Hand-over after the visit to a university cell biology institute

They grow human cells in flasks and 127.76 x 85.48 mm plates, and need a CO2 incubator: a heated, humid cabinet with a controlled atmosphere. Other institutes are asking too. Plan for 2,000 a year.

**Inside.** At least 200 L, with four shelves that each carry 7 kg. Hold 37 °C, 5% CO2 and 90% humidity or more in rooms of 18 to 30 °C. After the cabinet has been opened, CO2 must be back at 5% within 10 minutes. It takes 1.5 L of water at a filling. Staff want to look at cultures without letting the atmosphere out, and often have only one hand free. Probe leads with 25 mm plugs must pass in from behind.

**Cleanliness.** Germs in the air must be kept down without harming the cells. Loose pieces come out without tools and go into a 121 °C autoclave; the rest is wiped with 70% ethanol. Between cultures they run their own peroxide vapour generator inside. It needs a sealed 24 V socket (35 mm square flange, holes 26 mm apart). Nobody may open the cabinet during that cycle, but a key must open it in a power cut.

**Place.** A floor patch 900 mm wide and 860 mm deep when shut, backed by a wall. They stack two, under a 2.0 m ceiling duct. Each may weigh 120 kg at most.

**Supplies.** 120 V, 60 Hz by an IEC C13 cord, at most 5 A each. CO2 at 0.3 to 1 bar through soft tube of 6 mm bore. IEC 61010-1 applies.

**Money.** Factory cost of $2,600 at most. We are a sheet-metal shop with some small moulding presses. We have no toughening furnace, and a large press tool must earn its keep at this volume.

**Design reasoning**

**What fills the floor patch**

I start from the chamber. At 643 x 523 x 700 mm it holds 235 L gross, which leaves room for an air duct and still gives more than 200 L. The shell around it is 770 mm wide, 660 mm deep behind the front plate and 905 mm high.

The first choice is how to keep the walls evenly warm. A water jacket is steady, but 25 mm of water on 1.85 m² of wall is 46 kg. On a cabinet of 90 kg or more that breaks the 120 kg limit. I heat the walls directly with foils and leave a closed air jacket outside them: 36 mm at the sides, 28 above, 24 below and 11 behind. Outside that goes 25 mm of polystyrene board.

In an 18 °C room the loss through about 3 m² of board is 3 x 0.035 / 0.025 x 19 = 80 W, before edges and door leaks. Eight foils on four circuits give 345 W, so there is power to recover after an opening. With fan, cooler and electronics the rating is 440 W, or 3.7 A.

**Seeing in without fogging**

A single glazed door would let staff look in, but the pane would sit well below the dew point and fog. I use two doors: a 5 mm glass pane that seals the chamber, and an insulated steel door over it with its own 65 W foil. Opening the steel door shows the cultures and keeps the atmosphere in.

The pane is 668 x 726 mm and weighs 6.1 kg. It is cut, drilled and ground here, then toughened outside, since we have no furnace. Every hole is wider than the pane is thick. A quarter-turn knob runs a cam behind a strike and bends the silicone gasket's lip by 1.6 mm.

The steel door needs no latch in daily use. Magnet strips in a soft folded gasket draw it onto the steel front plate, so one hand opens it. Bent lugs on its 3 mm hinge leaves stop it at 140°. With the glass open as well, shelves draw straight out.

For the peroxide cycle a solenoid hook drops behind a cam in the door. The hook's pivot lies below the face that catches, so a pull on the door draws it further shut. A key turns the cam aside in a power cut.

**Air, water and gas in one loop**

A 90 mm fan wheel at the top of the back wall draws air through 24 slots and drives it down a 41 mm deep duct, over the water pan and out at floor level. It rises through the perforated shelves. A 4 W UV lamp sits inside the duct, where the duct and a cover over the pan keep its light off the cells.

The pan is 262 x 340 x 50 mm, and 1.5 L stands about 22 mm deep in it. Surplus vapour must condense somewhere harmless. A 12 mm aluminium rod, cooled from behind, is the coldest spot in the chamber, and it drips into the pan.

Bringing 235 L to 5% takes 11.8 L of CO2. A 0.7 mm valve orifice passes about 3 L a minute at 0.3 bar, so that takes 4 minutes. Half the diameter would take four times as long and miss the 10 minutes. The added gas must also get out. Shut in, it would raise the pressure by 50 mbar, or 2.2 kN on the pane, so a duckbill valve opens at 1 mbar.

**A chamber that can be wiped**

A tub drawn in one piece would need a press and tool far beyond us for a 523 mm depth. I weld the liner from five pieces of 1 mm stainless. Roof and floor are the same folded blank with 30 mm corners. Both sides come from one press tool, which forms ten shelf rests into the wall, so there are no racks to take out and clean.

Copper-bearing stainless would itself hold germs down. It is a special order, and with the $2,600 aim I choose stock 304 and rely on the lamp and the peroxide.

The liner rests on two foam skids. Loaded, it weighs about 60 kg: 590 N / (2 x 400 x 20 mm) = 0.04 MPa. Extruded board of the 0.3 MPa grade bears about 0.1 MPa for years, so that grade must go on the order. Eight nylon mounts 35 mm long space it from the front plate and the bulkhead, so that only an M5 bolt or stud crosses the jacket at each.

The duct hangs on two necked pins through 12 mm holes; lift it 3 mm and it comes forward. Its covers hook into it by tabs.

**Where the money goes**

At 2,000 a year, I keep large press tools to the shapes that need them: liner side, liner back, pan and door liner. The shell is 1 to 2 mm steel sheet, cut and folded with no tool of its own, and powder coated but for the galvanised panels at the rear and round the connectors. Shelves and slotted covers are turret punched. All four leaves of the door hinges are one part, turned end for end.

Knob, hub, strike, fan wheel and bezel are injection moulded, with draft and even walls. The inner gasket and port stoppers are compression moulded; the outer gasket and the grips are extruded. Heaters, motor, sensors, valve, cooler, locks, touchscreen and glass hinges are bought.

Mains, gas and switch sit low on the right, 39 mm inside the side panel. Against a wall nobody reaches the back, and set in like this they add nothing to the width.

**When something fails**

A second thermistor and a comparator drop the heaters' relay at a high limit, apart from the controller. Behind them stand 60 °C cut-outs on the foils. Base, bulkhead, sides, top, front plate, liner and door carry earth terminals; the rear cover and the switch cover have none of their own and rely on their screws. Eight bare ones tie the rear cover to the bulkhead, and the earthed service panel stands between the mains wiring and the switch cover. The door switch itself breaks the supply of the lamp and the peroxide generator.

**Order of assembly**

Weld, polish and passivate the liner, then stick on its foils. Build the base with lock, deck, bulkhead, floor foam and skids. Slide the liner in from the front and bolt it through its mounts to bulkhead and front plate. Add the kick and service panels, then the rod, lamp, motor, sensors, gas line and board while the sides are open. Close with sides, top, feet and rear cover. Fit fan, duct, covers, pan and shelves, then the inner gasket, the glass and last the steel door.

**Check against the brief**

- Volume: met, 235 L gross against 200 L; duct and pressed walls take about 15 L.
- Shelves: designed for 70 N each. The front and rear lips alone would sag 3.6 mm; the middle of the sheet sags further, by an amount still to be worked out. To be tested.
- 37 °C, 5% CO2, humidity, germ count: to be tested. The cabinet only heats, so it needs a room at least 5 °C below its setting; 30 °C leaves 7.
- CO2 recovery: 4 minutes as worked at the lowest pressure; to be tested.
- Water: met, with about 27 mm of wall above 1.5 L.
- Looking in: met by the glass door; how long the pane stays clear with the steel door open is to be tested.
- One-handed doors: estimated at 35 N for the steel door and 0.95 N m for the knob; to be tested.
- Port: met for the 25 mm plugs, with a 30 mm bore, but the cabinet must be drawn from the wall to reach it. Its two stoppers are closed. For a lead that stays in, a second pair is to come in the box, slit with a knife from rim to middle. It isn't in the model yet, and how well they seal round a lead is to be tested. The closed pair goes back in for the peroxide cycle.
- Loose pieces: met; shelves, duct, covers, pan and fan wheel come out by hand, in stainless and polypropylene. The fan wheel's grip on its shaft after autoclaving is to be tested.
- Wiping with 70% ethanol: stainless, glass and silicone bear it. The ABS hub and bezel may crack where screws stress them; test them as fitted, and mould them in polypropylene if they do.
- Peroxide cycle: socket, hook and key are provided; holding force to be tested.
- Floor patch: met, 810 mm of 900 over the door's cable loop and a grip, 774 mm of 860 over the bezel and wall hooks.
- Stacking: missed. Two would stand 1,810 mm high, which leaves 190 mm, but the model has no bracket between them. It must lock the upper cabinet to the lower one and lead its weight into the lower one's walls: 98 kg, 28 kg on the shelves and 1.5 kg of water, or about 128 kg. That path is to be worked out, and the load on the top to be tested. The pair must also be held from tipping as a whole, also with doors open and when drawn from the wall. Until both are proven, each cabinet stands alone on the floor.
- Mass: met on paper, against 120 kg. My estimate of the pieces is 98 kg, and the specification says the same; to be weighed.
- Current: met, 3.7 A of the 5 A allowed.
- Cord: met with the right-angle C13 cord that comes with the inlet. The recess is 39 mm deep, so a straight plug doesn't fit behind its cover.
- Gas: the barb's 7 mm crest grips a 6 mm bore. The tube has only 23 mm between the barb's tip and the cover in which to turn down, so kinking is to be tested; if it kinks, the barb must become an elbow that points down.
- IEC 61010-1: to be tested.
- Cost: not costed. Parts, labour and the share of press tools, moulds and dies must be summed against $2,600 before release.

One more risk stays open. The power switch lies behind a cover with two screws, which guards a running culture from a stray knee. A closed cover would make switching off slow, and with smoke or a shock there is no time for screws. So a 44 mm hole in the cover lets a finger work both ends of the rocker. Set 32 mm back from the cover's face, the rocker stays clear of knees, though a curious finger can still stop a culture. The hole needs a sprung flap that a finger must lift on purpose, which the model doesn't have yet.

design.py (build123d, millimetres) builds the pieces and their assembly, and ends with product, the parts list, where each made piece names the folder of its shop programs. Its other words: bodies: what moves as one, the first standing still; joins: how the copies of a body hold; joints: a tree, each at 0 in the pose drawn; stops: copies that meet at the end of a range; followers: pushed along until they touch; springs: their two ends; cables: drawn only; order: each copy with the way it comes from, and how far; show: about six seconds of the product at work; pushed: stays until it is moved on; bends: pressed aside as the other moves; carries: the load of its use; yearly: how many are made in a year; spec: the ratings, loads, sizes and flows of such a product. Part 1 of 3:

FILE: design.py
"""CO2 cell culture incubator, 230 L: a directly heated stainless chamber in an air jacket, behind a glass door and a steel door."""

from itertools import pairwise
from math import cos, radians, sin, tan

from build123d import *


# Cabinet. Its panels share one origin: the floor under the middle of the front plate.
HALF, DEPTH, HEIGHT = 385, 660, 905
BASE_Z, SILL_Z = 22, 100
SHEET, PLATE, STRAP, HEAVY = 1, 1.5, 2, 2.5  # gauges
FLANGE = 25
POST_FLANGE = 36
INSIDE = HALF - SHEET
BASE_TOP = BASE_Z + STRAP
FOAM, THIN_FOAM, FOAM_Y = 25, 20, 40
FOAM_X, FOAM_TOP, POST_X = INSIDE - FOAM, HEIGHT - SHEET - FOAM, INSIDE - PLATE - THIN_FOAM
BULKHEAD_Y, DECK_X = 560, 345
BAY_Y = BULKHEAD_Y + SHEET
RECESS_Y, RECESS_Z = (120, 515), 88
COVER_Y, COVER_Z = (98, 560), 94
FOOT_X, FOOT_Y = 365, (20, 615)
HOOK_X, HOOK_Z, HOOK_SPAN, HOOK_OUT, HOOK_SCREWS = 371, 840, 44, 30, 34
LOOM_Y, LOOM_Z, LOOM_HOLE = 60, 47, 25
CLEAR, PILOT, NYLON_T = 4.5, 3.3, 0.8  # for 4.2 sheet-metal screws and their sealing washers
CLINCH = {3: 4.2, 4: 5.4, 5: 6.4}

# Chamber
CHAMBER_X, CHAMBER_H, CHAMBER_Y, CHAMBER_Z, CORNER = 321.5, 700, 523, 500, 30
FLOOR_Z, ROOF_Z = CHAMBER_Z - CHAMBER_H / 2, CHAMBER_Z + CHAMBER_H / 2
LINER_Y, BACK_DISH, WALL_H, ROOT_GAP = 1, 22, 600, 0.1
WALL_L = CHAMBER_Y - BACK_DISH - LINER_Y
WALL_Y = LINER_Y + WALL_L / 2
PANEL_RISE, REST_RISE, REST_L, REST_W = 9.5, 11, 400, 24
BUMP_L, BUMP_W, BUMP_X, BUMP_Z = 70, 13, 75, 13
LEVELS = [255 + 52 * k for k in range(10)]
SHELF_W, SHELF_D, SHELF_RIM, SHELF_HOLE = 620, 450, 12, 8
SHELF_PITCH, SHELF_GRID = (24, 21), (24, 20)
BEAD_Y, BEAD_L, BEAD_W, BEAD_H = 90, 300, 10, 2.5
GASKET_SEAT, GASKET_LIP, GASKET_GRIP = 4.5, 1.6, 0.5  # how far the glass and the liner bend its lips
STUD_FLANGE = 1
MOUNT_L = BULKHEAD_Y - CHAMBER_Y - SHEET - STUD_FLANGE
MOUNT_X, MOUNT_Z, MOUNT_D, MOUNT_BORE = 349, 368, 20, 6
NOZZLE_D, NOZZLE_BORE, NOZZLE_L = 6, 4, 58
RIB_X, RIB_Z, RIB_W, RIB_TALL = 186, 550, 64, 440
DUCT_X, DUCT_Y, DUCT_Z, FAN_Z = 148, 482, (236, 843), 780
FAN_R, FAN_HUB, SHAFT_Y = 45, 10, CHAMBER_Y - 4
PIN_X, PIN_Z, PIN_D, PIN_NECK, PIN_HOLE = 105, 812, 8, 5, 12
PIN_L, PIN_HEAD, PIN_GROOVE, PIN_CHAMFER, PIN_SPIGOT = 46, 4.5, 2, 1, 5.9
HOOD_L, HOOD_H, HOOD_SLOPE, HOOD_GAP = 150, 88, 7, 1.2
TAB_X, TAB_W, TAB_Y = 100, 20, 23  # the tabs by which fan cover and pan cover hook into the duct
PAN_W, PAN_L, PAN_H, PAN_RIM = 262, 340, 50, 9
PORT_X, PORT_Z, PORT_BORE = -262, 785, 30
SLEEVE_D, SLEEVE_L = 58, DEPTH - SHEET - BAY_Y
ROD_Z, ROD_D, ROD_BEND, ROD_DROP, ROD_L = 325, 12, 24, 86, 64
LAMP_X, LAMP_Y, LAMP_Z = 77, 507, 370
SOCKET_X, SOCKET_Z = 265, 345
FOIL, HEATER_L, HEATER_H, MOUTH_W, MOUTH_Y, ROOF_Y = 1, 436, 540, 22, 23, 278

# Glass door
GLASS_X, GLASS_H, GLASS_T, GLASS_Y, GLASS_R = 334, 726, 5, -6, 25
GLASS_PIVOT, GLASS_HINGE_Z = (-339, -13), (CHAMBER_Z - 232, CHAMBER_Z + 232)
GLASS_LEAF_X, GLASS_LEAF_Z, CLAMP_X, CLAMP_Z, PAD = 349, 18.5, -304, 20, 1
CLAMP_W, CLAMP_L, CLAMP_R, BUSH_D = 18, 60, 3, 8
KNOB_X, KNOB_Z, KNOB_R, KNOB_H, KNOB_HOLE, KNOB_SCREWS = 278, 515, 40, 17, 40, 10
CAM_R, CAM_W, CAM_T, HUB_R, HUB_H = 66, 32, 4, 34, 18
SEAL_T, SEAL_SQUEEZED, SLIP_T = 3, 2.2, 0.5
HUB_GAP = SLIP_T + SEAL_SQUEEZED
BUFFER_D, BUFFER_H, BUFFER_STEM = 14, 20, 6
BUFFERS = [(300, 180), (KNOB_X - (CAM_W + BUFFER_D) / 2, KNOB_Z + 56)]  # one meets the outer door, one stops the opened knob
RIB_L, RIB_H = 20, 10
SEAL_D, SEAL_BORE = 2 * HUB_R + 1, 2 * HUB_R - 7  # a ring under the hub's rim
STRIKE_X, STRIKE_SCREWS, STRIKE_FOOT = 341, 30, 4
MOULD_WALL = 2.5

# Outer door
DOOR_BACK, DOOR_FRONT, DOOR_Z = -16, -60, 50
DOOR_MID, DOOR_H = (DOOR_Z + HEIGHT) / 2, HEIGHT - DOOR_Z
WINDOW_X, WINDOW_H, WINDOW_Z, DOOR_DISH = 360, 760, 502, 15.5
SEAL_X, SEAL_Z, SEAL_W = 374, 392, 16
KNUCKLE_BORE, KNUCKLE_CURL, HINGE_PIN, HINGE_H, WASHER_T = 8.4, 300, 8, 66, 1.6
HINGE_PIN_L, HINGE_CHAMFER, HEAD_D, HEAD_H = 69.5, 0.5, 11, 2.5
CLIP_AT, CLIP_D, CLIP_W = HINGE_H + 0.6, 6, 0.8  # groove for DIN 6799 6
HINGE_T, STOP_REACH = 3, 39.5
DOOR_OPEN, GLASS_OPEN = 140, 144.5
KNUCKLE_R = KNUCKLE_BORE / 2 + HINGE_T
PIVOT_X, PIVOT_Y = -HALF - KNUCKLE_R, -5
HINGE_Z, HINGE_REACH, HINGE_SCREWS = (129, 832), 22, 20
GRIP_IN, GRIP_OUT, GRIP_RISE, GRIP_LEG, GRIP_WALL, GRIP_R = 49, 10, 10, 14, 2, 8
GRIP_SCREW_Y, GRIP_SCREW_Z = 7, (-333, 0, 333)
BEZEL_W, BEZEL_H, BEZEL_R, BEZEL_Z, BEZEL_RISE = 222, 256, 12, 700, 24
SCREEN_W, SCREEN_H, SCREEN_T, SCREEN_Z, SCREEN_GAP = 154, 92, 12, 692, 0.5
LOCK_X, LOCK_Y, LOCK_Z, LOCK_LIFT = 22, 15, 77, 12
LOCK_W, HOOK_REACH, HOOK_DROP, CAM_REACH, BARREL_NUT, STAY_Y = 60, 40, 13, 19.5, 3, (8, 130)
KEY_Y, KEY_H, KEY_SQUARE, SWITCH_X, SWITCH_Z = -40, 12, 7, 43, 73
KEY_FLATS, FUSE_FLATS = (16, 14), (12, 11)  # thread and width across its flats
RACEWAY_X, RACEWAY_L, RACEWAY_Z, RACEWAY_TAB = 178, 236, 64, 6

# Service panel: y and z of each fitting
PANEL_X = DECK_X + SHEET
SAMPLE, ROCKER, FUSE, GAS_IN, MAINS = (148, 54), (193, 58), (244, 54), (342, 49), (420, 66)
SPARES, SPARE_HOLE = [(300, 63), (GAS_IN[0], 78)], 10
WINDOW_Y, WINDOW_LOW, WINDOW_HIGH = (RECESS_Y[0] + 16, RECESS_Y[1] - 16), 32, 91  # in the deck

# Rear bay: x and z of each unit
CO2_PROBE, THERMISTOR, LIMIT = (-60, 660), (40, 690), (40, 650)
INJECTOR, SAMPLER, RELIEF = (110, 690), (-115, 600), (-115, 710)
BOARD, SUPPLY, BALLAST, ALARM = (-245, 490), (250, 490), (250, 250), (-250, 380)
JACKET_HOLE, MAINS_HOLE, SIGNAL_HOLE, EARTH = (-260, 340), (-260, 54), (-200, 54), (170, 400)
TAG_T, LOCK_WASHER_T, CAM_WASHER_T = 0.8, 0.5, 0.9
HOSE_Y, FILTER_Z, VALVE_Z = 595, 440, 570
JET = 0.7  # meters 6 L of CO2 a minute at 1 bar, 3 at 0.3
SHOULDER_D, SHOULDER_T = 7, 2
BOARD_W, BOARD_H, BOARD_T, BOARD_HOLES, STANDOFF = 190, 120, 2, (180, 110), 8
LOW_PLUGS = ["supply", "cooler", "valve", "fan", "lamp", "lock", "generator", "thermistor", "door switch", "CO2", "screen"]
MAINS_PLUGS = ["mains", "feed", "cut-out", "wall", "back", "floor", "door"]
PLUGS = {name: (70 - 14 * k, -50) for k, name in enumerate(LOW_PLUGS)} | {name: (66 - 22 * k, 48) for k, name in enumerate(MAINS_PLUGS)}
PLUGS |= {"limit": (-80, -34), "door sensor": (-80, -22), "alarm": (-78, 12)}
TRIMMER = (46, -18)  # sets the high limit

# Which way a part's own z points
UP, DOWN, FRONT, REAR = Rot(0, 0, 0), Rot(180, 0, 0), Rot(90, 0, 0), Rot(-90, 0, 0)
RIGHT, LEFT = Rot(0, 90, 0), Rot(0, -90, 0)
SIDES = {-1: LEFT, 1: RIGHT}
BOTTOM, TOP = (Align.CENTER, Align.CENTER, Align.MIN), (Align.CENTER, Align.CENTER, Align.MAX)


def on_sides(x, spots):
    return [Pos(s * x, y, z) * way for s, way in SIDES.items() for y, z in spots]


def facing(way, y, spots):
    return [Pos(x, y, z) * way for x, z in spots]


def on_panel(*spots):
    return [Pos(PANEL_X, y, z) * RIGHT for y, z in spots]


def paired(spots, about=0):
    return [(about + s * x, z) for s in SIDES for x, z in spots]


def lifted(places, z):
    return [place * Pos(0, 0, z) for place in places]


def behind(places, depth):
    """The same places on the far face of a wall, looking the other way."""
    return [place * Pos(0, 0, -depth) * DOWN for place in places]


# Fasteners, each at the face under its head
SIDE_Y = PIVOT_Y + HINGE_REACH
HINGE_ROWS = [z + s * HINGE_SCREWS for z in HINGE_Z for s in SIDES]
SIDE_SCREWS = on_sides(HALF, [(SIDE_Y, HEIGHT - 12), (SIDE_Y, DOOR_MID), (DEPTH / 2, HEIGHT - 12)])
POST_SCREWS = on_sides(HALF, [(SIDE_Y, z) for z in HINGE_ROWS])
EDGE_SCREWS = on_sides(HALF, [(PIVOT_Y - HINGE_REACH, z) for z in HINGE_ROWS])
GRIP_SCREWS = on_sides(HALF + GRIP_WALL, [(DOOR_FRONT + GRIP_SCREW_Y, DOOR_MID + z) for z in GRIP_SCREW_Z])
COVER_SCREWS = [Pos(HALF + SHEET, y, 56) * RIGHT for y in (108, 540)]
KICK_SCREWS = facing(FRONT, 0, paired([(367, 60)]))
LOCK_SCREWS = facing(FRONT, 0, paired([(LOCK_X, SWITCH_Z)]))
LOCK_SIDE_SCREWS = on_sides(LOCK_W / 2 + STRAP, [(LOCK_Y + 13, SWITCH_Z)])
STAY_SCREWS = [Pos(0, y, BASE_Z) * DOWN for y in (STAY_Y[0] + 16, STAY_Y[1] - 16)]
REAR_SCREWS = facing(REAR, DEPTH, paired([(HOOK_X, 90), (HOOK_X, 450)]) + [(0, HEIGHT - 12)])
STRAP_SCREWS = facing(REAR, DEPTH + STRAP, paired([(HOOK_X, HOOK_Z + s * HOOK_SCREWS) for s in SIDES]))
SKIRT_SCREWS = [Pos(x, y, BASE_Z) * DOWN for x, y in paired([(FOOT_X, 80), (FOOT_X, 540)])]
FRAME_SCREWS = [Pos(x, y, BASE_Z) * DOWN for x, y in paired([(DECK_X - 11, 80), (DECK_X - 11, 520), (300, BULKHEAD_Y + 12)])]
PANEL_SCREWS = on_panel((RECESS_Y[0] + 9, 62), (RECESS_Y[1] - 9, 62))
EARTH_SCREWS = on_panel((MAINS[0] - 15, 41), (MAINS[0] + 15, 41))
FEET = [Pos(s * FOOT_X, y, 0) for s in SIDES for y in FOOT_Y]
LOOM_HOLES = on_sides(HALF, [(LOOM_Y, LOOM_Z)])
MOUNT_SCREWS = facing(FRONT, 0, paired([(MOUNT_X, CHAMBER_Z + s * MOUNT_Z) for s in SIDES]))
LINER_STUDS = facing(REAR, BULKHEAD_Y - MOUNT_L, paired([(230, CHAMBER_Z + s * 310) for s in SIDES]))
GLASS_LEAF_SCREWS = facing(FRONT, 0, paired([(GLASS_LEAF_X, z + s * GLASS_LEAF_Z) for z in GLASS_HINGE_Z for s in SIDES]))
STRIKE_HOLES = facing(FRONT, 0, [(STRIKE_X, KNOB_Z + s * STRIKE_SCREWS) for s in SIDES])
CLAMP_SCREWS = facing(REAR, GLASS_Y + PAD + PLATE, [(CLAMP_X, z + s * CLAMP_Z) for z in GLASS_HINGE_Z for s in SIDES])
SOCKET_SCREWS = facing(FRONT, CHAMBER_Y - 2, paired([(13, SOCKET_Z + s * 13) for s in SIDES], SOCKET_X))
BEZEL_BOSSES = paired([(92, s * 100) for s in SIDES])
BEZEL_SCREWS = facing(REAR, DOOR_FRONT + SHEET, [(x, BEZEL_Z + z) for x, z in BEZEL_BOSSES])
SCREEN_NUTS = paired([(70, s * 38) for s in SIDES])
SCREEN_SCREWS = facing(REAR, DOOR_FRONT + SHEET, [(x, SCREEN_Z + z) for x, z in SCREEN_NUTS])
DOOR_STUDS = facing(FRONT, DOOR_BACK, paired([(WINDOW_X + 10, WINDOW_Z + s * 250) for s in SIDES]))
GUARD_X = 26
RACEWAY_SCREWS = facing(REAR, DOOR_BACK + SHEET, paired([(RACEWAY_X, RACEWAY_Z)]))
GUARD_SCREWS = facing(REAR, DOOR_BACK + SHEET, paired([(GUARD_X, LOCK_Z)]))
DOOR_HOLE, DOOR_POCKETS = (-90, 82), [(-90, -280), (-140, -280)]
RACEWAY_TABS = facing(REAR, DOOR_BACK, paired([(RACEWAY_X + s * (RACEWAY_L + 3) / 2, RACEWAY_Z - RACEWAY_TAB / 2) for s in SIDES]))
EARS = {"motor": 38, "cooler": 42, "probe": 32, "supply": 56, "ballast": 46, "valve": 22, "thermistor": 14, "limit": 14}  # half the span of each unit's screws
UNITS = {"motor": (0, FAN_Z), "cooler": (0, ROD_Z), "probe": CO2_PROBE, "supply": SUPPLY, "ballast": BALLAST, "valve": (INJECTOR[0], VALVE_Z),
         "thermistor": THERMISTOR, "limit": LIMIT}
UNIT_SCREWS = facing(REAR, BAY_Y + STRAP, [spot for name, (x, z) in UNITS.items() for spot in paired([(EARS[name], z)], x)])
BASE_STUD = Pos(200, 620, BASE_Z)  # earth
STANDOFFS = facing(REAR, BULKHEAD_Y, paired([(BOARD_HOLES[0] / 2, BOARD[1] + s * BOARD_HOLES[1] / 2) for s in SIDES], BOARD[0]))
BAY_GROMMETS = facing(REAR, BULKHEAD_Y, [JACKET_HOLE, (SOCKET_X, SOCKET_Z), MAINS_HOLE, SIGNAL_HOLE, (INJECTOR[0], GAS_IN[1]), (SAMPLER[0], SAMPLE[1])])
DUCT_PINS = facing(FRONT, CHAMBER_Y, paired([(PIN_X, PIN_Z)]))
SENSOR_PASSES, GAS_PASSES, LAMP_PASSES = [THERMISTOR, LIMIT], [INJECTOR, SAMPLER, RELIEF], paired([(LAMP_X, LAMP_Z)])
LARGE_PASSES = [(0, FAN_Z), (0, ROD_Z), CO2_PROBE] + LAMP_PASSES
SMALL_SEALS = facing(REAR, CHAMBER_Y, SENSOR_PASSES + GAS_PASSES)
LARGE_SEALS = facing(REAR, CHAMBER_Y, LARGE_PASSES)
UNIONS = facing(REAR, BAY_Y, GAS_PASSES)
LINER_EARTH = Pos(-115, CHAMBER_Y + SHEET, 420) * REAR
BOARD_PLACE = Pos(BOARD[0], BULKHEAD_Y + STANDOFF, BOARD[1]) * REAR
ALARM_PLACE = Pos(ALARM[0], DEPTH, ALARM[1]) * REAR
SMALL_HOLE, LARGE_HOLE, CABLE_HOLE, SOCKET_HOLE = 10, 18, 20, 20


# Features that several pieces share
def block(x0, x1, y0, y1, z0, z1, mode=Mode.ADD):
    with Locations((x0, y0, z0)):
        Box(x1 - x0, y1 - y0, z1 - z0, align=Align.MIN, mode=mode)


def drill(places, d, depth=6):
    with Locations(*places):
        Hole(d / 2, depth)


def double_d(place, d, flats):
    """A hole with two flats, for a fitting that must not turn."""
    with BuildPart() as p:
        Cylinder(d / 2 + 0.1, 6)
        Box(flats + 0.2, 2 * d, 6, mode=Mode.INTERSECT)
    add(place * p.part, mode=Mode.SUBTRACT)


def turned(*profile, mode=Mode.ADD):
    """Revolves (radius, z) points about z."""
    with BuildPart() as p:
        with BuildSketch(Plane.XZ):
            Polygon(*profile, align=None)
        revolve()
    add(p.part, mode=mode)


def bent_line(points, radii):
    at = points[0]
    for a, corner, b, r in zip(points, points[1:], points[2:], radii):
        u, v = (corner - a).normalized(), (b - corner).normalized()
        setback = r * tan(radians(u.get_angle(v)) / 2)
        Line(at, corner - u * setback)
        at = corner + v * setback
        TangentArc(corner - u * setback, at, tangent=u)
    Line(at, points[-1])


def fold(plane, face, start, end, t=SHEET, r=None):
    """Adds a bent strip from start to end along the third axis. Its metal lies left of the points of face; r is the inside radius."""
    r, face = r or t, [Vector(point) for point in face]
    ways = [(b - a).normalized() for a, b in pairwise(face)]
    other = [p + Vector(0, 0, t).cross(u + v) / (1 + u.dot(v)) for p, u, v in zip(face, ways[:1] + ways, ways + ways[-1:])]
    convex = [u.cross(v).Z > 0 for u, v in pairwise(ways)]
    sense = sum(plane.z_dir)
    with BuildPart() as p:
        with BuildSketch(plane.offset(sense * start)):
            with BuildLine():
                bent_line(face, [r + t if c else r for c in convex])
                bent_line(other, [r if c else r + t for c in convex])
                Line(face[0], other[0])
                Line(face[-1], other[-1])
            make_face()
        extrude(amount=end - start, dir=plane.z_dir * sense)
    add(p.part)


def pan_flanges(y, x, z0, z1, sides, ends, t):
    """An upright pan with its outer face at y; its flanges reach to y = sides and y = ends."""
    turn = 1 if sides > y else -1
    fold(Plane.XY, [(-x, sides), (-x, y), (x, y), (x, sides)][::turn], z0 + 2 * t, z1 - 2 * t, t)
    fold(Plane.YZ, [(ends, z1), (y, z1), (y, z0), (ends, z0)][::turn], 2 * t - x, x - 2 * t, t)


def root_edges(p):
    """Where a form meets the slab that it stands on."""
    return p.faces().filter_by(Plane.XY).sort_by(Axis.Z)[1].inner_wires().edges()


def dish(length, width, corner, depth, draft, nose, root, inset):
    """A drawn form that stands on a slab, with its surface moved in by inset."""
    with BuildPart() as p:
        Box(length + 160, width + 160, 20, align=TOP)
        with BuildSketch():
            RectangleRounded(length, width, corner)
        extrude(amount=depth, taper=draft)
        fillet(p.edges().group_by(Axis.Z)[-1], nose)
        fillet(root_edges(p), root)
        if inset:
            offset(amount=-inset, kind=Kind.INTERSECTION)
    return p.part


def trimmed(form, length, width, corner=0):
    """The sheet between a form and the same form one thickness in, trimmed to an outline."""
    with BuildPart() as p:
        with BuildSketch(Plane.XY.offset(-SHEET)):
            RectangleRounded(length, width, corner) if corner else Rectangle(length, width)
        extrude(amount=100)
        add(form(0), mode=Mode.INTERSECT)
        add(form(SHEET), mode=Mode.SUBTRACT)
    return p.part


# Cabinet
def make_base():
    with BuildPart() as p:
        fold(Plane.YZ, [(SHEET, 70), (SHEET, BASE_Z), (DEPTH - 2, BASE_Z), (DEPTH - 2, 45)], 0.5 - INSIDE, INSIDE - 0.5, STRAP)
        block(PANEL_X, HALF, *RECESS_Y, 0, 30, Mode.SUBTRACT)
        block(-40, 65, 0, 5, 45, 80, Mode.SUBTRACT)
        drill(SKIRT_SCREWS + FRAME_SCREWS + STAY_SCREWS, CLEAR)
        drill([BASE_STUD], 4)
        drill(KICK_SCREWS, PILOT)
        drill(lifted(FEET, BASE_Z), 12.5)
    return p.part


def side_panel(s):
    with BuildPart() as p:
        x, y = s * HALF, DEPTH - SHEET
        fold(Plane.XY, [(x, 0), (x, y), (s * (HALF - FLANGE), y)][::s], BASE_TOP + 2, HEIGHT)
        fold(Plane.XZ, [(s * (PANEL_X + 1), BASE_TOP), (x, BASE_TOP), (x, SILL_Z)][::s], 5, DEPTH - 6)
        drill(SIDE_SCREWS + REAR_SCREWS + STRAP_SCREWS, CLEAR)
        drill(POST_SCREWS, 5.5)
        drill(SKIRT_SCREWS, PILOT)
        drill(LOOM_HOLES, LOOM_HOLE)
        drill(lifted(FEET, BASE_Z), 22)
    return p.part


def make_left_side():
    return side_panel(-1)


def make_right_side():
    with BuildPart() as p:
        add(side_panel(1))
        block(DECK_X, HALF + 1, *RECESS_Y, 0, RECESS_Z, Mode.SUBTRACT)
        drill(COVER_SCREWS + [Pos(0, 0, -23) * screw for screw in COVER_SCREWS], PILOT)
    return p.part


def make_top():
    with BuildPart() as p:
        low, y = HEIGHT - FLANGE + 1, DEPTH - SHEET
        fold(Plane.XZ, [(INSIDE, low), (INSIDE, HEIGHT), (-INSIDE, HEIGHT), (-INSIDE, low)], FOAM_Y, y - 2)
        fold(Plane.YZ, [(y, low), (y, HEIGHT), (0, HEIGHT)], -FOAM_X, FOAM_X)
        block(2 - INSIDE, INSIDE - 2, 0, FOAM_Y, HEIGHT - SHEET, HEIGHT)
        drill(SIDE_SCREWS + REAR_SCREWS, PILOT)
    return p.part


def make_front_plate():
    with BuildPart() as p:
        pan_flanges(0, INSIDE, SILL_Z, HEIGHT - SHEET, POST_FLANGE, 20, PLATE)
        for x in (-INSIDE, INSIDE - PLATE):  # the side flanges run down to the sill, round the lowest clinch nuts
            block(x, x + PLATE, 2 * PLATE, POST_FLANGE, SILL_Z, SILL_Z + 2 * PLATE)
        with BuildSketch(Pos(0, 0, CHAMBER_Z) * FRONT):
            RectangleRounded(2 * (CHAMBER_X + GASKET_SEAT), CHAMBER_H + 2 * GASKET_SEAT, CORNER + GASKET_SEAT)
        extrude(amount=-PLATE, mode=Mode.SUBTRACT)
        drill(SIDE_SCREWS, PILOT)
        drill(POST_SCREWS, CLINCH[5])
        drill(GLASS_LEAF_SCREWS + STRIKE_HOLES, CLINCH[4])
        drill(MOUNT_SCREWS, 5.5)
    return p.part


def make_kick_panel():
    with BuildPart() as p:
        fold(Plane.YZ, [(16, SILL_Z - 1), (0, SILL_Z - 1), (0, BASE_Z)], -INSIDE, INSIDE)
        block(-5, 5, -1, 2, 63, 92, Mode.SUBTRACT)
        drill(KICK_SCREWS + LOCK_SCREWS, CLEAR)
        drill(facing(FRONT, 0, [(SWITCH_X, SWITCH_Z)]), 14)
    return p.part


def make_deck():
    with BuildPart() as p:
        x, toe = DECK_X, DECK_X - 18
        fold(Plane.XZ, [(toe, BASE_TOP), (x, BASE_TOP), (x, SILL_Z), (-x, SILL_Z), (-x, BASE_TOP), (-toe, BASE_TOP)], FOAM_Y, BULKHEAD_Y)
        block(x - 2, x + 1, *WINDOW_Y, WINDOW_LOW, WINDOW_HIGH, Mode.SUBTRACT)
        drill(FRAME_SCREWS + PANEL_SCREWS, PILOT)
    return p.part


# Holes in line with everything that runs from the rear bay to the chamber
BACK_PASSES = [(facing(REAR, BULKHEAD_Y, spots), d) for spots, d in ((SENSOR_PASSES, 8), (LARGE_PASSES, 14), ([(PORT_X, PORT_Z)], PORT_BORE + 4))]


def make_bulkhead():
    with BuildPart() as p:
        y, low, back, lip = BULKHEAD_Y, 76, DEPTH - 2 * SHEET, HALF - FLANGE  # its wings reach back to the rear screws
        fold(Plane.XY, [(-lip, back), (-INSIDE, back), (-INSIDE, y), (INSIDE, y), (INSIDE, back), (lip, back)], low, HEIGHT - FLANGE)
        fold(Plane.YZ, [(y, HEIGHT - 3), (y, BASE_TOP), (y + 20, BASE_TOP)], -DECK_X, DECK_X)
        for places, d in BACK_PASSES:
            drill(places, d)
        drill(FRAME_SCREWS + UNIT_SCREWS + REAR_SCREWS + STRAP_SCREWS, PILOT)
        drill(UNIONS, 10.5)
        drill(STANDOFFS, CLINCH[3])
        drill(facing(REAR, y, [EARTH]), 4)
        drill(lifted(LINER_STUDS, MOUNT_L), SHOULDER_D + 0.2)
        drill(BAY_GROMMETS, CABLE_HOLE)
    return p.part


def make_rear_cover():
    with BuildPart() as p:
        block(-HALF, HALF, DEPTH - SHEET, DEPTH, BASE_Z, HEIGHT)
        with BuildSketch(Pos(0, DEPTH, 0) * FRONT):
            with Locations((0, 300), (0, 700)), GridLocations(55, 14, 7, 8):
                SlotOverall(40, 5)
        extrude(amount=SHEET, mode=Mode.SUBTRACT)
        drill(REAR_SCREWS + STRAP_SCREWS, CLEAR)
        drill(facing(REAR, DEPTH, [(PORT_X, PORT_Z)]), PORT_BORE + 4)
        drill([BOARD_PLACE * Pos(*TRIMMER, DEPTH - BULKHEAD_Y - STANDOFF)], 5)
        with Locations(ALARM_PLACE):
            Box(24.2, 14.2, 4, mode=Mode.SUBTRACT)
    return p.part


def make_service_panel():
    with BuildPart() as p:
        low, high, x = WINDOW_LOW + 1, WINDOW_HIGH - 1, PANEL_X - 12  # flanges through the deck's window bear the pull of the plug
        fold(Plane.XZ, [(x, low), (PANEL_X, low), (PANEL_X, high), (x, high)], WINDOW_Y[0] + 1, WINDOW_Y[1] - 1)
        block(DECK_X, PANEL_X, RECESS_Y[0] + 2, RECESS_Y[1] - 2, low + 2, high - 2)
        drill(PANEL_SCREWS + EARTH_SCREWS, CLEAR)
        drill(on_panel(SAMPLE, GAS_IN), 10.5)
        drill(on_panel(*SPARES), SPARE_HOLE)
        double_d(*on_panel(FUSE), *FUSE_FLATS)
        with Locations(on_panel(ROCKER)):
            Box(30.2, 22.2, 4, mode=Mode.SUBTRACT)
        with Locations(on_panel(MAINS)):
            Box(20, 27.4, 4, mode=Mode.SUBTRACT)  # IEC 60320 C14 snap-in cut-out
    return p.part


def make_switch_cover():
    with BuildPart() as p:
        block(HALF, HALF + SHEET, *COVER_Y, BASE_Z, COVER_Z)
        fillet(p.edges().filter_by(Axis.X), 3)
        drill(COVER_SCREWS, CLEAR)
        drill([Pos(HALF + SHEET, *ROCKER) * RIGHT], 44)  # a finger reaches both ends of the rocker
    return p.part


def make_wall_hook():
    with BuildPart() as p:
        z, end = HOOK_SPAN / 2, HOOK_SCREWS + 8
        fold(Plane.YZ, [(STRAP, -end), (STRAP, -z), (HOOK_OUT, -z), (HOOK_OUT, z), (STRAP, z), (STRAP, end)], -10, 10, STRAP)
        drill(facing(REAR, 0, [(0, s * HOOK_SCREWS) for s in SIDES]), CLEAR)
    return p.part


def foam_board(length, width, t=FOAM):
    with BuildPart() as p:
        Box(length, width, t, align=BOTTOM)
    return p.part


def make_floor_foam():
    return foam_board(2 * FOAM_X, BULKHEAD_Y - FOAM_Y)


def make_side_foam():
    return foam_board(FOAM_TOP - SILL_Z, BULKHEAD_Y - FOAM_Y)


def make_sill_foam():
    """With the post foam, it shuts the jacket behind the front plate."""
    return foam_board(2 * POST_X, FOAM_Y - 2 * PLATE, THIN_FOAM)


def make_skid():
    """The liner slides in on two of these, and rests on them."""
    return foam_board(400, FOAM, FLOOR_Z - SHEET - SILL_Z - FOAM)


def bored(board, holes):
    with BuildPart() as p:
        add(board)
        for places, d in holes:
            drill(places, d, FOAM)
    return p.part


STRIP_Y = FOAM_Y / 2 + PLATE
TOP_FOAM = Pos(0, (FOAM_Y + BULKHEAD_Y) / 2, FOAM_TOP)
POST_FOAM = [Pos(x, STRIP_Y, (SILL_Z + HEIGHT - SHEET) / 2) * RIGHT for x in (-POST_X - THIN_FOAM, POST_X)]
TOP_FOAM_HOLES = [([TOP_FOAM.inverse() * screw for screw in lifted(SIDE_SCREWS[2::3], -2 * SHEET)], 6)]
POST_FOAM_HOLES = [([POST_FOAM[1].inverse() * screw for screw in lifted(POST_SCREWS[4:] + SIDE_SCREWS[3:5], -SHEET - PLATE)], 10)]
DOOR_FOAM_HOLES = [([Pos(*at, THIN_FOAM) for at in DOOR_POCKETS], 25)]
FOAM_HOLES = BACK_PASSES + [(lifted(LINER_STUDS, MOUNT_L), MOUNT_D + 2), (lifted(UNIONS, -SHEET), 18), (BAY_GROMMETS[:2], 25)]


def make_top_foam():
    return bored(foam_board(2 * (INSIDE - SHEET), BULKHEAD_Y - FOAM_Y), TOP_FOAM_HOLES)


def make_post_foam():
    return bored(foam_board(HEIGHT - SHEET - SILL_Z - 2 * PLATE, FOAM_Y - 2 * PLATE, THIN_FOAM), POST_FOAM_HOLES)


def make_door_foam():
    return bored(foam_board(2 * FOAM_X, WINDOW_H, THIN_FOAM), DOOR_FOAM_HOLES)


def make_back_foam():
    with BuildPart() as p:
        block(-FOAM_X, FOAM_X, BULKHEAD_Y - FOAM, BULKHEAD_Y, SILL_Z + FOAM, FOAM_TOP)
        for places, d in FOAM_HOLES:
            drill(places, d, FOAM)
    return p.part


def wedge(length, width, height, ramp, above, below, radius, inset):
    """A pressed boss on a slab. Its upper edge lies on y = 0; ramp, above and below are the runs of its slopes."""
    with BuildPart() as p:
        Wedge(length, height, width, ramp, above, length - ramp, width - below, rotation=(90, 0, 0), align=(Align.CENTER, Align.MIN, Align.MIN))
        block(-length / 2 - 5, length / 2 + 5, -width - 5, 5, -5, 0)
        if inset:
            offset(amount=-inset, kind=Kind.INTERSECTION)
        if radius:
            fillet(p.edges().filter_by_position(Axis.Z, 0.1, height), radius - inset)
            fillet(root_edges(p), radius / 2 + inset)
    return p.part


def wall_form(inset):
    """A raised panel that guides the shelves, with ten rests and, over each, two bumps that keep a drawn shelf from tipping."""
    rest, bump = wedge(REST_L, REST_W, REST_RISE, 30, 0, 17, 4, inset), wedge(BUMP_L, BUMP_W, 5, 20, 6.5, 1.5, 0, inset)
    with BuildPart() as p:
        add(dish(470, 576, 30, PANEL_RISE, 50, 6, 6, inset))
        with Locations([(0, z - CHAMBER_Z, PANEL_RISE) for z in LEVELS]):
            add(rest)
            with Locations(paired([(BUMP_X, BUMP_Z + BUMP_W)])):
                add(bump)
    return p.part


def make_liner_side():
    return trimmed(wall_form, WALL_L, WALL_H)


def make_liner_roof():
    with BuildPart() as p:
        x, rise = CHAMBER_X, (CHAMBER_H - WALL_H) / 2
        fold(Plane.XZ, [(x, rise), (x, 0), (-x, 0), (-x, rise)], -WALL_L / 2, WALL_L / 2, r=CORNER)
    return p.part


def make_liner_floor():
    with BuildPart() as p:
        add(make_liner_roof())
        for low, mode in ((0, Mode.ADD), (-SHEET, Mode.SUBTRACT)):  # the bead lifts the pan over the gasket
            with BuildSketch(Pos(0, BEAD_Y - WALL_Y, low)):
                SlotOverall(BEAD_L + 2 * BEAD_H, BEAD_W + 2 * BEAD_H)
            extrude(amount=BEAD_H, taper=45, mode=mode)
    return p.part


def back_form(inset):
    """The back wall seen from behind, with two upright ribs that stand into the chamber beside the duct."""
    rib = dish(RIB_W, RIB_TALL, 14, 6, 50, 4, 4, SHEET - inset)
    with BuildPart() as p:
        with BuildSketch(Plane.XY.offset(-10)):
            RectangleRounded(2 * (CHAMBER_X + SHEET - inset), CHAMBER_H + 2 * (SHEET - inset), CORNER + SHEET - inset)
        extrude(amount=10 + BACK_DISH + SHEET - inset)
        fillet(p.edges().group_by(Axis.Z)[-1], BACK_DISH - 2 + SHEET - inset)
        with Locations([Pos(s * RIB_X, CHAMBER_Z - RIB_Z, BACK_DISH) * DOWN for s in SIDES]):
            add(rib, mode=Mode.SUBTRACT)
    return p.part


BACK_PLACE = Pos(0, CHAMBER_Y - BACK_DISH, CHAMBER_Z) * REAR
BACK_HOLES = [(SMALL_SEALS, SMALL_HOLE), (LARGE_SEALS, LARGE_HOLE), (SOCKET_SCREWS, PILOT), (DUCT_PINS, PIN_SPIGOT + 0.1),
              (facing(REAR, CHAMBER_Y, [(PORT_X, PORT_Z)]), PORT_BORE + 2.2), (facing(REAR, CHAMBER_Y, [(SOCKET_X, SOCKET_Z)]), SOCKET_HOLE)]


def make_liner_back():
    with BuildPart() as p:
        add(back_form(0))
        add(back_form(SHEET), mode=Mode.SUBTRACT)
        split(bisect_by=Plane.XY.offset(ROOT_GAP))
        for places, d in BACK_HOLES:
            drill([BACK_PLACE.inverse() * place for place in places], d)
    return p.part


def make_liner_rail():
    with BuildPart() as p:
        z = MOUNT_Z - CHAMBER_H / 2 - SHEET
        fold(Plane.YZ, [(0, z + 9), (0, 0), (20, 0)], -FOAM_X, FOAM_X, PLATE)
        drill(facing(FRONT, 0, paired([(MOUNT_X, z)])), CLINCH[5])
    return p.part


def tube(d, bore, length):
    with BuildPart() as p:
        Cylinder(d / 2, length, align=BOTTOM)
        Hole(bore / 2)
    return p.part


def make_mount():
    return tube(MOUNT_D, MOUNT_BORE, MOUNT_L)


def make_port_tube():
    return tube(PORT_BORE + 2, PORT_BORE, DEPTH - CHAMBER_Y)


def make_port_sleeve():
    return tube(SLEEVE_D, PORT_BORE + 2, SLEEVE_L)


def make_nozzle():
    return tube(NOZZLE_D, NOZZLE_BORE, NOZZLE_L)


def make_stopper():
    with BuildPart() as p:
        r = PORT_BORE / 2
        turned((0, -22), (r - 1, -22), (r + 0.5, -6), (r + 0.5, 0), (r + 3, 0), (r + 3, 3), (24, 3), (24, 7), (r - 3.5, 7), (r - 4.5, -18), (0, -18))
    return p.part


def make_inner_gasket():
    """Grips the liner's edge and the front plate; its lip seals on the glass."""
    seat, lip = GASKET_SEAT, GASKET_LIP - GLASS_Y
    with BuildPart() as p:
        with BuildLine() as path:
            FilletPolyline((CHAMBER_X, -CHAMBER_H / 2), (CHAMBER_X, CHAMBER_H / 2), (-CHAMBER_X, CHAMBER_H / 2), (-CHAMBER_X, -CHAMBER_H / 2), radius=CORNER, close=True)
        with BuildSketch(Pos(CHAMBER_X, 0, 0) * FRONT):
            Polygon((GASKET_GRIP - 2.5, -9), (GASKET_GRIP, -9), (0, -LINER_Y), (SHEET, -LINER_Y), (SHEET, -9), (seat - 1, -9), (seat + 1.5, -3), (seat + 1.5, -PLATE), (seat, -PLATE), (seat, 0),
                    (11.5, 0), (11.5, 1.5), (1.5, 2.5), (8, lip - 1), (7.5, lip), (-2.5, 2.5), align=None)
        sweep(path=path.wire())
    return p.part


def make_shelf():
    with BuildPart() as p:
        x, y, rim = SHELF_W / 2, SHELF_D / 2, SHELF_RIM
        fold(Plane.XZ, [(-x, rim), (-x, 0), (x, 0), (x, rim)], 2 - y, y - 2)
        fold(Plane.YZ, [(SHEET - y, SHEET - rim), (SHEET - y, 0), (y, 0), (y, rim)], 2 - x, x - 2)
        tips = [e for e in p.edges() if e.length < 1.1 and e.center().Z not in (0, SHEET) and abs(e.center().Z) > rim - 2]
        chamfer(tips, 6)
        with Locations(Pos(x - 16, -y, -6.5) * FRONT):
            Hole(2, 3)
        (dx, dy), (across, rows) = SHELF_PITCH, SHELF_GRID
        with Locations([(s * dx / 4, s * dy / 2) for s in SIDES]), GridLocations(dx, 2 * dy, across, rows // 2):
            Hole(SHELF_HOLE / 2, 2)
    return p.part


def make_duct():
    with BuildPart() as p:
        (low, high), x, y = DUCT_Z, DUCT_X, CHAMBER_Y - DUCT_Y
        fold(Plane.XY, [(-x, y), (-x, 0), (x, 0), (x, y)], low, high - 14)
        fold(Plane.YZ, [(y - 9, high), (0, high), (0, low - 10)], 2 - x, x - 2)
        for s in SIDES:
            left, right = s * TAB_X - TAB_W / 2 - 0.5, s * TAB_X + TAB_W / 2 + 0.5
            block(left, right, 0, SHEET, low, low + 10, Mode.SUBTRACT)
            block(left, right, TAB_Y - 2.2, TAB_Y + 0.3, high - SHEET, high, Mode.SUBTRACT)
        drill(facing(FRONT, 0, [(0, FAN_Z)]), 60)
        drill(facing(FRONT, 0, paired([(PIN_X, PIN_Z - (PIN_HOLE - PIN_NECK) / 2)])), PIN_HOLE)
    return p.part


def make_fan_cover():
    with BuildPart() as p:
        fold(Plane.YZ, [(TAB_Y - 6, SHEET), (-14, SHEET), (-14, -83), (-0.75, -98)], -DUCT_X, DUCT_X)
        for s in SIDES:
            fold(Plane.YZ, [(TAB_Y, -4), (TAB_Y, SHEET), (0, SHEET)], s * TAB_X - TAB_W / 2, s * TAB_X + TAB_W / 2)
        with BuildSketch(Pos(0, -14, -22) * FRONT):
            with GridLocations(48, 9, 6, 4):
                SlotOverall(38, 4)
        extrude(amount=-SHEET, mode=Mode.SUBTRACT)
    return p.part


def make_duct_pin():
    with BuildPart() as p:
        r, neck, spigot, z = PIN_D / 2, PIN_NECK / 2, PIN_SPIGOT / 2, PIN_L - PIN_HEAD
        turned((0, -SHEET), (spigot, -SHEET), (spigot, 0), (r, 0), (r, z - PIN_GROOVE), (neck, z - PIN_GROOVE), (neck, z), (r, z), (r, PIN_L - PIN_CHAMFER), (r - PIN_CHAMFER, PIN_L), (0, PIN_L))
    return p.part


def make_pan_cover():
    with BuildPart() as p:
        fold(Plane.XZ, [(DUCT_X, -HOOD_H - 5), (DUCT_X, 0), (-DUCT_X, 0), (-DUCT_X, -HOOD_H - 5)], -HOOD_L, 0)
        split(bisect_by=Plane(Pos(0, HOOD_GAP, 0) * Rot(-HOOD_SLOPE, 0, 0) * Pos(0, 0, -HOOD_H)))
        for s in SIDES:
            fold(Plane.YZ, [(5, -8), (5, 0), (-5, 0)], s * TAB_X - TAB_W / 2, s * TAB_X + TAB_W / 2)
        with Locations((0, 18 - HOOD_L)), GridLocations(18, 0, 15, 1):
            Hole(SHELF_HOLE / 2, 2)
    return p.part


def pan_form(inset):
    return dish(PAN_W - 2 * PAN_RIM, PAN_L - 2 * PAN_RIM, 36, PAN_H - SHEET, 10, 16, 4, inset)


def make_pan():
    return trimmed(pan_form, PAN_W, PAN_L, 36 + PAN_RIM)


def make_fan_wheel():
    with BuildPart() as p:
        Cylinder(FAN_R, 2, align=BOTTOM)
        with BuildSketch(Plane.XY.offset(2)):
            with PolarLocations(34, 12):
                RectangleRounded(20, 1.9, 0.7)
        extrude(amount=26, taper=0.6)
        Cone(5.6, 5.5, FAN_HUB, align=BOTTOM)
        fillet(root_edges(p), 0.6)
        with BuildSketch():
            Circle(2.98)
            with Locations((0, 4)):
                Rectangle(6, 3, mode=Mode.SUBTRACT)
        extrude(amount=FAN_HUB, mode=Mode.SUBTRACT)
        with BuildSketch(Plane.XY.offset(FAN_HUB)):  # slit, so that the clip keeps the grip as the plastic creeps
            Rectangle(14, 1.6)
        extrude(amount=3 - FAN_HUB, taper=1, mode=Mode.SUBTRACT)
    return p.part


def make_condensing_rod():
    with BuildPart() as p:
        with BuildLine(Plane.YZ):
            FilletPolyline((ROD_L, 0), (-ROD_BEND, 0), (-ROD_BEND, -ROD_BEND - ROD_DROP), radius=ROD_BEND)
        with BuildSketch(Pos(0, ROD_L, 0) * FRONT):
            Circle(ROD_D / 2)
        sweep()
    return p.part


# Glass door
GLASS_HOLES = [(KNOB_X, KNOB_Z - CHAMBER_Z, KNOB_HOLE), *[(x, z - CHAMBER_Z, BUFFER_STEM) for x, z in BUFFERS],
               *[(CLAMP_X, z + s * CLAMP_Z - CHAMBER_Z, BUSH_D + 0.5) for z in GLASS_HINGE_Z for s in SIDES]]


def make_glass():
    """Toughened safety glass: each hole is wider than the pane is thick, and four thicknesses or more from its edge."""
    with BuildPart() as p:
        with BuildSketch():
            RectangleRounded(2 * GLASS_X, GLASS_H, GLASS_R)
        extrude(amount=GLASS_T)
        for x, y, d in GLASS_HOLES:
            drill([(x, y)], d)
    return p.part


def clamp_strip(t):
    with BuildPart() as p:
        with BuildSketch():
            RectangleRounded(CLAMP_W, CLAMP_L, CLAMP_R)
        extrude(amount=t)
        drill([(0, s * CLAMP_Z) for s in SIDES], CLEAR)
    return p.part


def make_clamp_plate():
    return clamp_strip(PLATE)


def make_clamp_pad():
    return clamp_strip(PAD)


def make_knob_seal():
    return tube(SEAL_D, SEAL_BORE, SEAL_T)


def make_slip_washer():
    """Turns with the hub and slides on the glass, so that the sponge only presses."""
    return tube(SEAL_D + 1, KNOB_HOLE, SLIP_T)


def cup(r, height):
    """A moulded cup, mouth down."""
    with BuildPart() as p:
        Cone(r, r - 1, height, align=BOTTOM)
        fillet(p.edges().sort_by(Axis.Z)[-1], 4)
        offset(amount=-MOULD_WALL, openings=p.faces().sort_by(Axis.Z)[0])
    return p.part


def screw_boss(height):
    """Mouth down, for a 4.2 tapping screw; both walls have draft."""
    with BuildPart() as p:
        lean = height * tan(radians(0.55))
        Cone(4, 4 + lean, height, align=BOTTOM)
        Cone(PILOT / 2 + 0.1, PILOT / 2 + 0.1 - lean, height, align=BOTTOM, mode=Mode.SUBTRACT)
    return p.part


def make_knob():
    with BuildPart() as p:
        with BuildSketch(Plane.YZ):
            Polygon(mirrored([(CAM_W / 2, 0), (CAM_W / 2, 1.5), (5, CAM_T)]), align=None)  # ramps draw the glass in
        extrude(amount=CAM_R + 1)
        Cone(CAM_R, CAM_R - 0.2, CAM_T + 1, align=BOTTOM, mode=Mode.INTERSECT)
        with Locations([Pos(KNOB_R - 3, 3.5 * s, CAM_T - 1) * FRONT for s in SIDES]):  # two ribs carry the cam
            Wedge(RIB_L, RIB_H, 2.2, 0, 0.2, 2, 2, align=(Align.MIN, Align.MIN, Align.CENTER))
        Hole(KNOB_R - 1.5)
        add(cup(KNOB_R, KNOB_H))
        with PolarLocations(KNOB_R - 0.5, 20, start_angle=37.5, angular_range=300):  # ribs for the fingers
            Cone(1.6, 1.1, KNOB_H - 5, align=BOTTOM)
        with Locations(paired([(KNOB_SCREWS, 0)])):
            add(screw_boss(KNOB_H - MOULD_WALL))
        fillet(p.edges().filter_by_position(Axis.Z, KNOB_H - MOULD_WALL, KNOB_H - MOULD_WALL + 0.1).filter_by(lambda e: e.length < 40), 0.7)
    return p.part


def make_hub():
    with BuildPart() as p:
        r, low, high = KNOB_HOLE / 2 - 0.3, -HUB_GAP - GLASS_T, HUB_H - MOULD_WALL
        add(cup(HUB_R, HUB_H))
        turned((r, low), (r + 0.25, high), (r - 1.75, high), (r - 1.5, low))
        with Locations([(s * KNOB_SCREWS, 0, low) for s in SIDES]):
            Cone(4, 4.3, high - low, align=BOTTOM)
        fillet(p.edges().filter_by_position(Axis.Z, high, high + 0.1).filter_by(lambda e: e.length < 150), 0.7)
        with Locations([(s * KNOB_SCREWS, 0, low) for s in SIDES]):
            Cone(CLEAR / 2 + 0.3, CLEAR / 2, HUB_H - low, align=BOTTOM, mode=Mode.SUBTRACT)
    return p.part


STRIKE_LIP = GLASS_T - GLASS_Y + CAM_T


def strike_mouth():
    """The room under the lip, where the knob's cam runs."""
    with BuildPart() as p:
        with BuildSketch():
            with Locations((0, -CAM_W / 2 - 0.25)):
                Rectangle(11.5, CAM_W + 3, align=(Align.CENTER, Align.MIN))
        extrude(amount=STRIKE_LIP, taper=1)
    return p.part

def make_strike():
    with BuildPart() as p:
        lip, end = STRIKE_LIP, STRIKE_SCREWS + 7
        with BuildSketch():
            with Locations((7.2, 0)):
                Rectangle(4, 2 * end)
        extrude(amount=lip + 3.5, taper=1)
        with BuildSketch():
            with Locations([(1, s * STRIKE_SCREWS) for s in SIDES]):
                RectangleRounded(13, 13, 2)
        extrude(amount=STRIKE_FOOT, taper=1)
        with BuildSketch(Plane.XY.offset(lip)):
            with Locations((1.5, 0)):
                RectangleRounded(11, 36, 2)
        extrude(amount=3.5, taper=1)
        with BuildSketch():  # the lower end is shut, and stops the cam
            with Locations((1.3, -CAM_W / 2 - 1.25)):
                Rectangle(11.4, 4.5)
        extrude(amount=lip + 3.5, taper=1)
        add(strike_mouth(), mode=Mode.SUBTRACT)
        drill([(0, s * STRIKE_SCREWS) for s in SIDES], CLEAR)
    return p.part


# Outer door
def make_door_skin():
    with BuildPart() as p:
        pan_flanges(DOOR_FRONT, HALF, DOOR_Z, HEIGHT, DOOR_BACK, DOOR_BACK, SHEET)
        drill(GRIP_SCREWS + BEZEL_SCREWS, CLEAR)
        drill(EDGE_SCREWS, 5.5)
        drill(SCREEN_SCREWS, 3.4)
        drill(facing(FRONT, DOOR_FRONT, [(0, SCREEN_Z)]), 30)
        double_d(Pos(0, KEY_Y, DOOR_Z), *KEY_FLATS)
    return p.part


def make_door_frame():
    with BuildPart() as p:
        pan_flanges(DOOR_BACK, INSIDE, DOOR_Z + SHEET, HEIGHT - SHEET, DOOR_FRONT + 2, DOOR_BACK - 12, PLATE)
        with BuildSketch(Pos(0, DOOR_BACK, WINDOW_Z) * FRONT):
            RectangleRounded(2 * WINDOW_X, WINDOW_H, 20)
        extrude(amount=PLATE, mode=Mode.SUBTRACT)
        block(-5, 5, DOOR_BACK - 2, DOOR_BACK, 63, 93, Mode.SUBTRACT)
        drill(GRIP_SCREWS + RACEWAY_SCREWS, PILOT)
        drill(RACEWAY_TABS, RACEWAY_TAB + 0.6)
        drill(GUARD_SCREWS, CLEAR)
        drill(EDGE_SCREWS, CLINCH[5])
        drill(DOOR_STUDS, 4)
        drill(facing(REAR, DOOR_BACK, [DOOR_HOLE]), CABLE_HOLE)
    return p.part


def door_form(inset):
    return dish(2 * WINDOW_X - 2, WINDOW_H - 2, 20, DOOR_DISH, 30, 5, 3, inset)


DOOR_LINER_PLACE = Pos(0, DOOR_BACK - PLATE - SHEET, WINDOW_Z) * FRONT


def make_door_liner():
    with BuildPart() as p:
        add(trimmed(door_form, 2 * WINDOW_X + 36, WINDOW_H + 36, 5))
        drill([DOOR_LINER_PLACE.inverse() * stud for stud in DOOR_STUDS], CLEAR)
    return p.part


SEAL_SECTION = [(8, 0), (8, 1.5), (2.8, 5.5), (8, 9.5), (6, 11), (6, -DOOR_BACK)]  # a soft fold, so that the magnet draws it home
SEAL_ROOMS = [[(6.85, 1.5), (1.65, 5.5), (6.85, 9.5), (5.75, 10.3)], [(4.7, 11.9), (4.7, 15.2)]]  # the magnet strip slides into the second


def mirrored(half):
    return half + [(-x, y) for x, y in reversed(half)]


def door_seal(length):
    """A mitred length of magnetic gasket along x; y points away from the middle of the door."""
    with BuildPart() as p:
        with BuildSketch(Plane.YZ):
            Polygon(mirrored(SEAL_SECTION), align=None)
            for room in SEAL_ROOMS:
                Polygon(mirrored(room), align=None, mode=Mode.SUBTRACT)
        extrude(amount=length / 2 + SEAL_W, both=True)
        for s in SIDES:
            split(bisect_by=Plane((s * length / 2, 0, 0), z_dir=(-s, 1, 0)))
    return p.part


def make_level_seal():
    return door_seal(2 * SEAL_X)


def make_upright_seal():
    return door_seal(2 * SEAL_Z)


def grip_section():
    """About the door's front right corner: a strip on the face, a crowned wing that overhangs for the fingers, a leg on the edge."""
    with BuildSketch() as s:
        with BuildLine():
            w, crest, tip = GRIP_WALL, (-29, 1 - GRIP_RISE), (GRIP_OUT, 1.5 - GRIP_RISE)
            Polyline((-27.8, crest[1] + w), (-31.8, 0), (-GRIP_IN, 0), (-GRIP_IN, -w), (-33, -w), crest)
            ThreePointArc(crest, (-10, -GRIP_RISE), tip)
            Line(tip, (tip[0], tip[1] + w))
            ThreePointArc((tip[0], tip[1] + w), (-10, w - GRIP_RISE), (-27.8, crest[1] + w))
        make_face()
        with Locations((0, 1.5 - GRIP_RISE)):
            Rectangle(w, GRIP_LEG + GRIP_RISE - 1.5, align=Align.MIN)
        fillet(s.vertices().filter_by(lambda v: v.X < -20 and v.Y < -1 or v.X > GRIP_WALL + 1), 0.8)
    return s.sketch


def make_grip():
    with BuildPart() as p:
        with BuildSketch(Plane.XY.offset(-DOOR_H / 2)):
            add(grip_section())
        extrude(amount=DOOR_H)
        with BuildSketch(Plane.XZ.offset(-20)):
            with Locations((GRIP_OUT - 50, 0)):
                RectangleRounded(100.1, DOOR_H + 0.1, GRIP_R)
        extrude(amount=40, mode=Mode.INTERSECT)
        drill([Pos(0, GRIP_SCREW_Y, z) * RIGHT for z in GRIP_SCREW_Z], CLEAR)
    return p.part


def bezel_body(inset):
    """The bezel as a solid: crowned above the screen, with a sloping recess down to the window."""
    y, crest, rise, drop = BEZEL_H / 2 + 1, 55, BEZEL_RISE - inset, SCREEN_Z - BEZEL_Z
    with BuildPart() as p:
        with BuildSketch():
            RectangleRounded(BEZEL_W - 2 * inset, BEZEL_H - 2 * inset, BEZEL_R - inset)
        extrude(amount=BEZEL_RISE + 1, taper=3)
        with BuildSketch(Plane.YZ.offset(-BEZEL_W)):
            with BuildLine():
                TangentArc((crest, rise), (y, rise - 14), tangent=(1, 0))
                TangentArc((crest, rise), (-y, rise - 4), tangent=(-1, 0))
                Polyline((y, rise - 14), (y, -1), (-y, -1), (-y, rise - 4))
            make_face()
        extrude(amount=2 * BEZEL_W, mode=Mode.INTERSECT)
        fillet(p.edges().filter_by(lambda e: min(v.Z for v in e.vertices()) > 1 and not (e.geom_type == GeomType.LINE and abs(e.center().Y - crest) < 0.1)), 3.5 - inset)
        with BuildSketch(Pos(0, drop, SCREEN_T + SCREEN_GAP + MOULD_WALL - inset)):
            Rectangle(SCREEN_W + 2 * inset, SCREEN_H + inset)
        with BuildSketch(Pos(0, drop - 14, BEZEL_RISE + 1 - inset)):
            Rectangle(SCREEN_W + 2 + 2 * inset, SCREEN_H + 54 + inset)
        loft(mode=Mode.SUBTRACT)
    return p.part


def usb_notch():
    with BuildPart() as p:
        with BuildSketch(Pos(0, 4 - BEZEL_H / 2, 0) * FRONT):
            Trapezoid(19, 12, 87, align=(Align.CENTER, Align.MIN))
        extrude(amount=5)
    return p.part


def make_bezel():
    with BuildPart() as p:
        add(bezel_body(MOULD_WALL))
        with Locations(BEZEL_BOSSES):
            add(screw_boss(BEZEL_RISE), mode=Mode.SUBTRACT)
        core = p.part
        add(bezel_body(0))
        add(core, mode=Mode.SUBTRACT)
        with Locations((0, SCREEN_Z - BEZEL_Z)):
            Box(SCREEN_W, SCREEN_H, 2 * BEZEL_RISE, mode=Mode.SUBTRACT)
        add(usb_notch(), mode=Mode.SUBTRACT)
    return p.part


def make_hinge_leaf():
    """One leaf of a flag hinge about its pin; turned end for end it is the other leaf. The leaves' bent ends butt squarely and stop the door."""
    with BuildPart() as p:
        half, lean = HINGE_H / 2, radians(90 - DOOR_OPEN / 2)
        with BuildSketch(Plane.XZ):
            with Locations((KNUCKLE_BORE / 2, -half)):
                Rectangle(HINGE_T, half - WASHER_T / 2, align=Align.MIN)
        revolve(axis=-Axis.Z, revolution_arc=KNUCKLE_CURL)
        corner, lug = Vector(KNUCKLE_R, STOP_REACH), KNUCKLE_R * cos(lean) + STOP_REACH * sin(lean)
        fold(Plane.XY, [(KNUCKLE_R, 0), corner, corner - Vector(cos(lean), sin(lean)) * lug], -half, half, HINGE_T)
        block(0, KNUCKLE_R, 0, 9, -WASHER_T / 2, half, Mode.SUBTRACT)
        fillet(p.edges().filter_by(lambda e: e.length < HINGE_T + 0.1 and e.center().X < -KNUCKLE_R), 4)
        drill([Pos(KNUCKLE_R, HINGE_REACH, s * HINGE_SCREWS) * RIGHT for s in SIDES], 5.5)
    return p.part
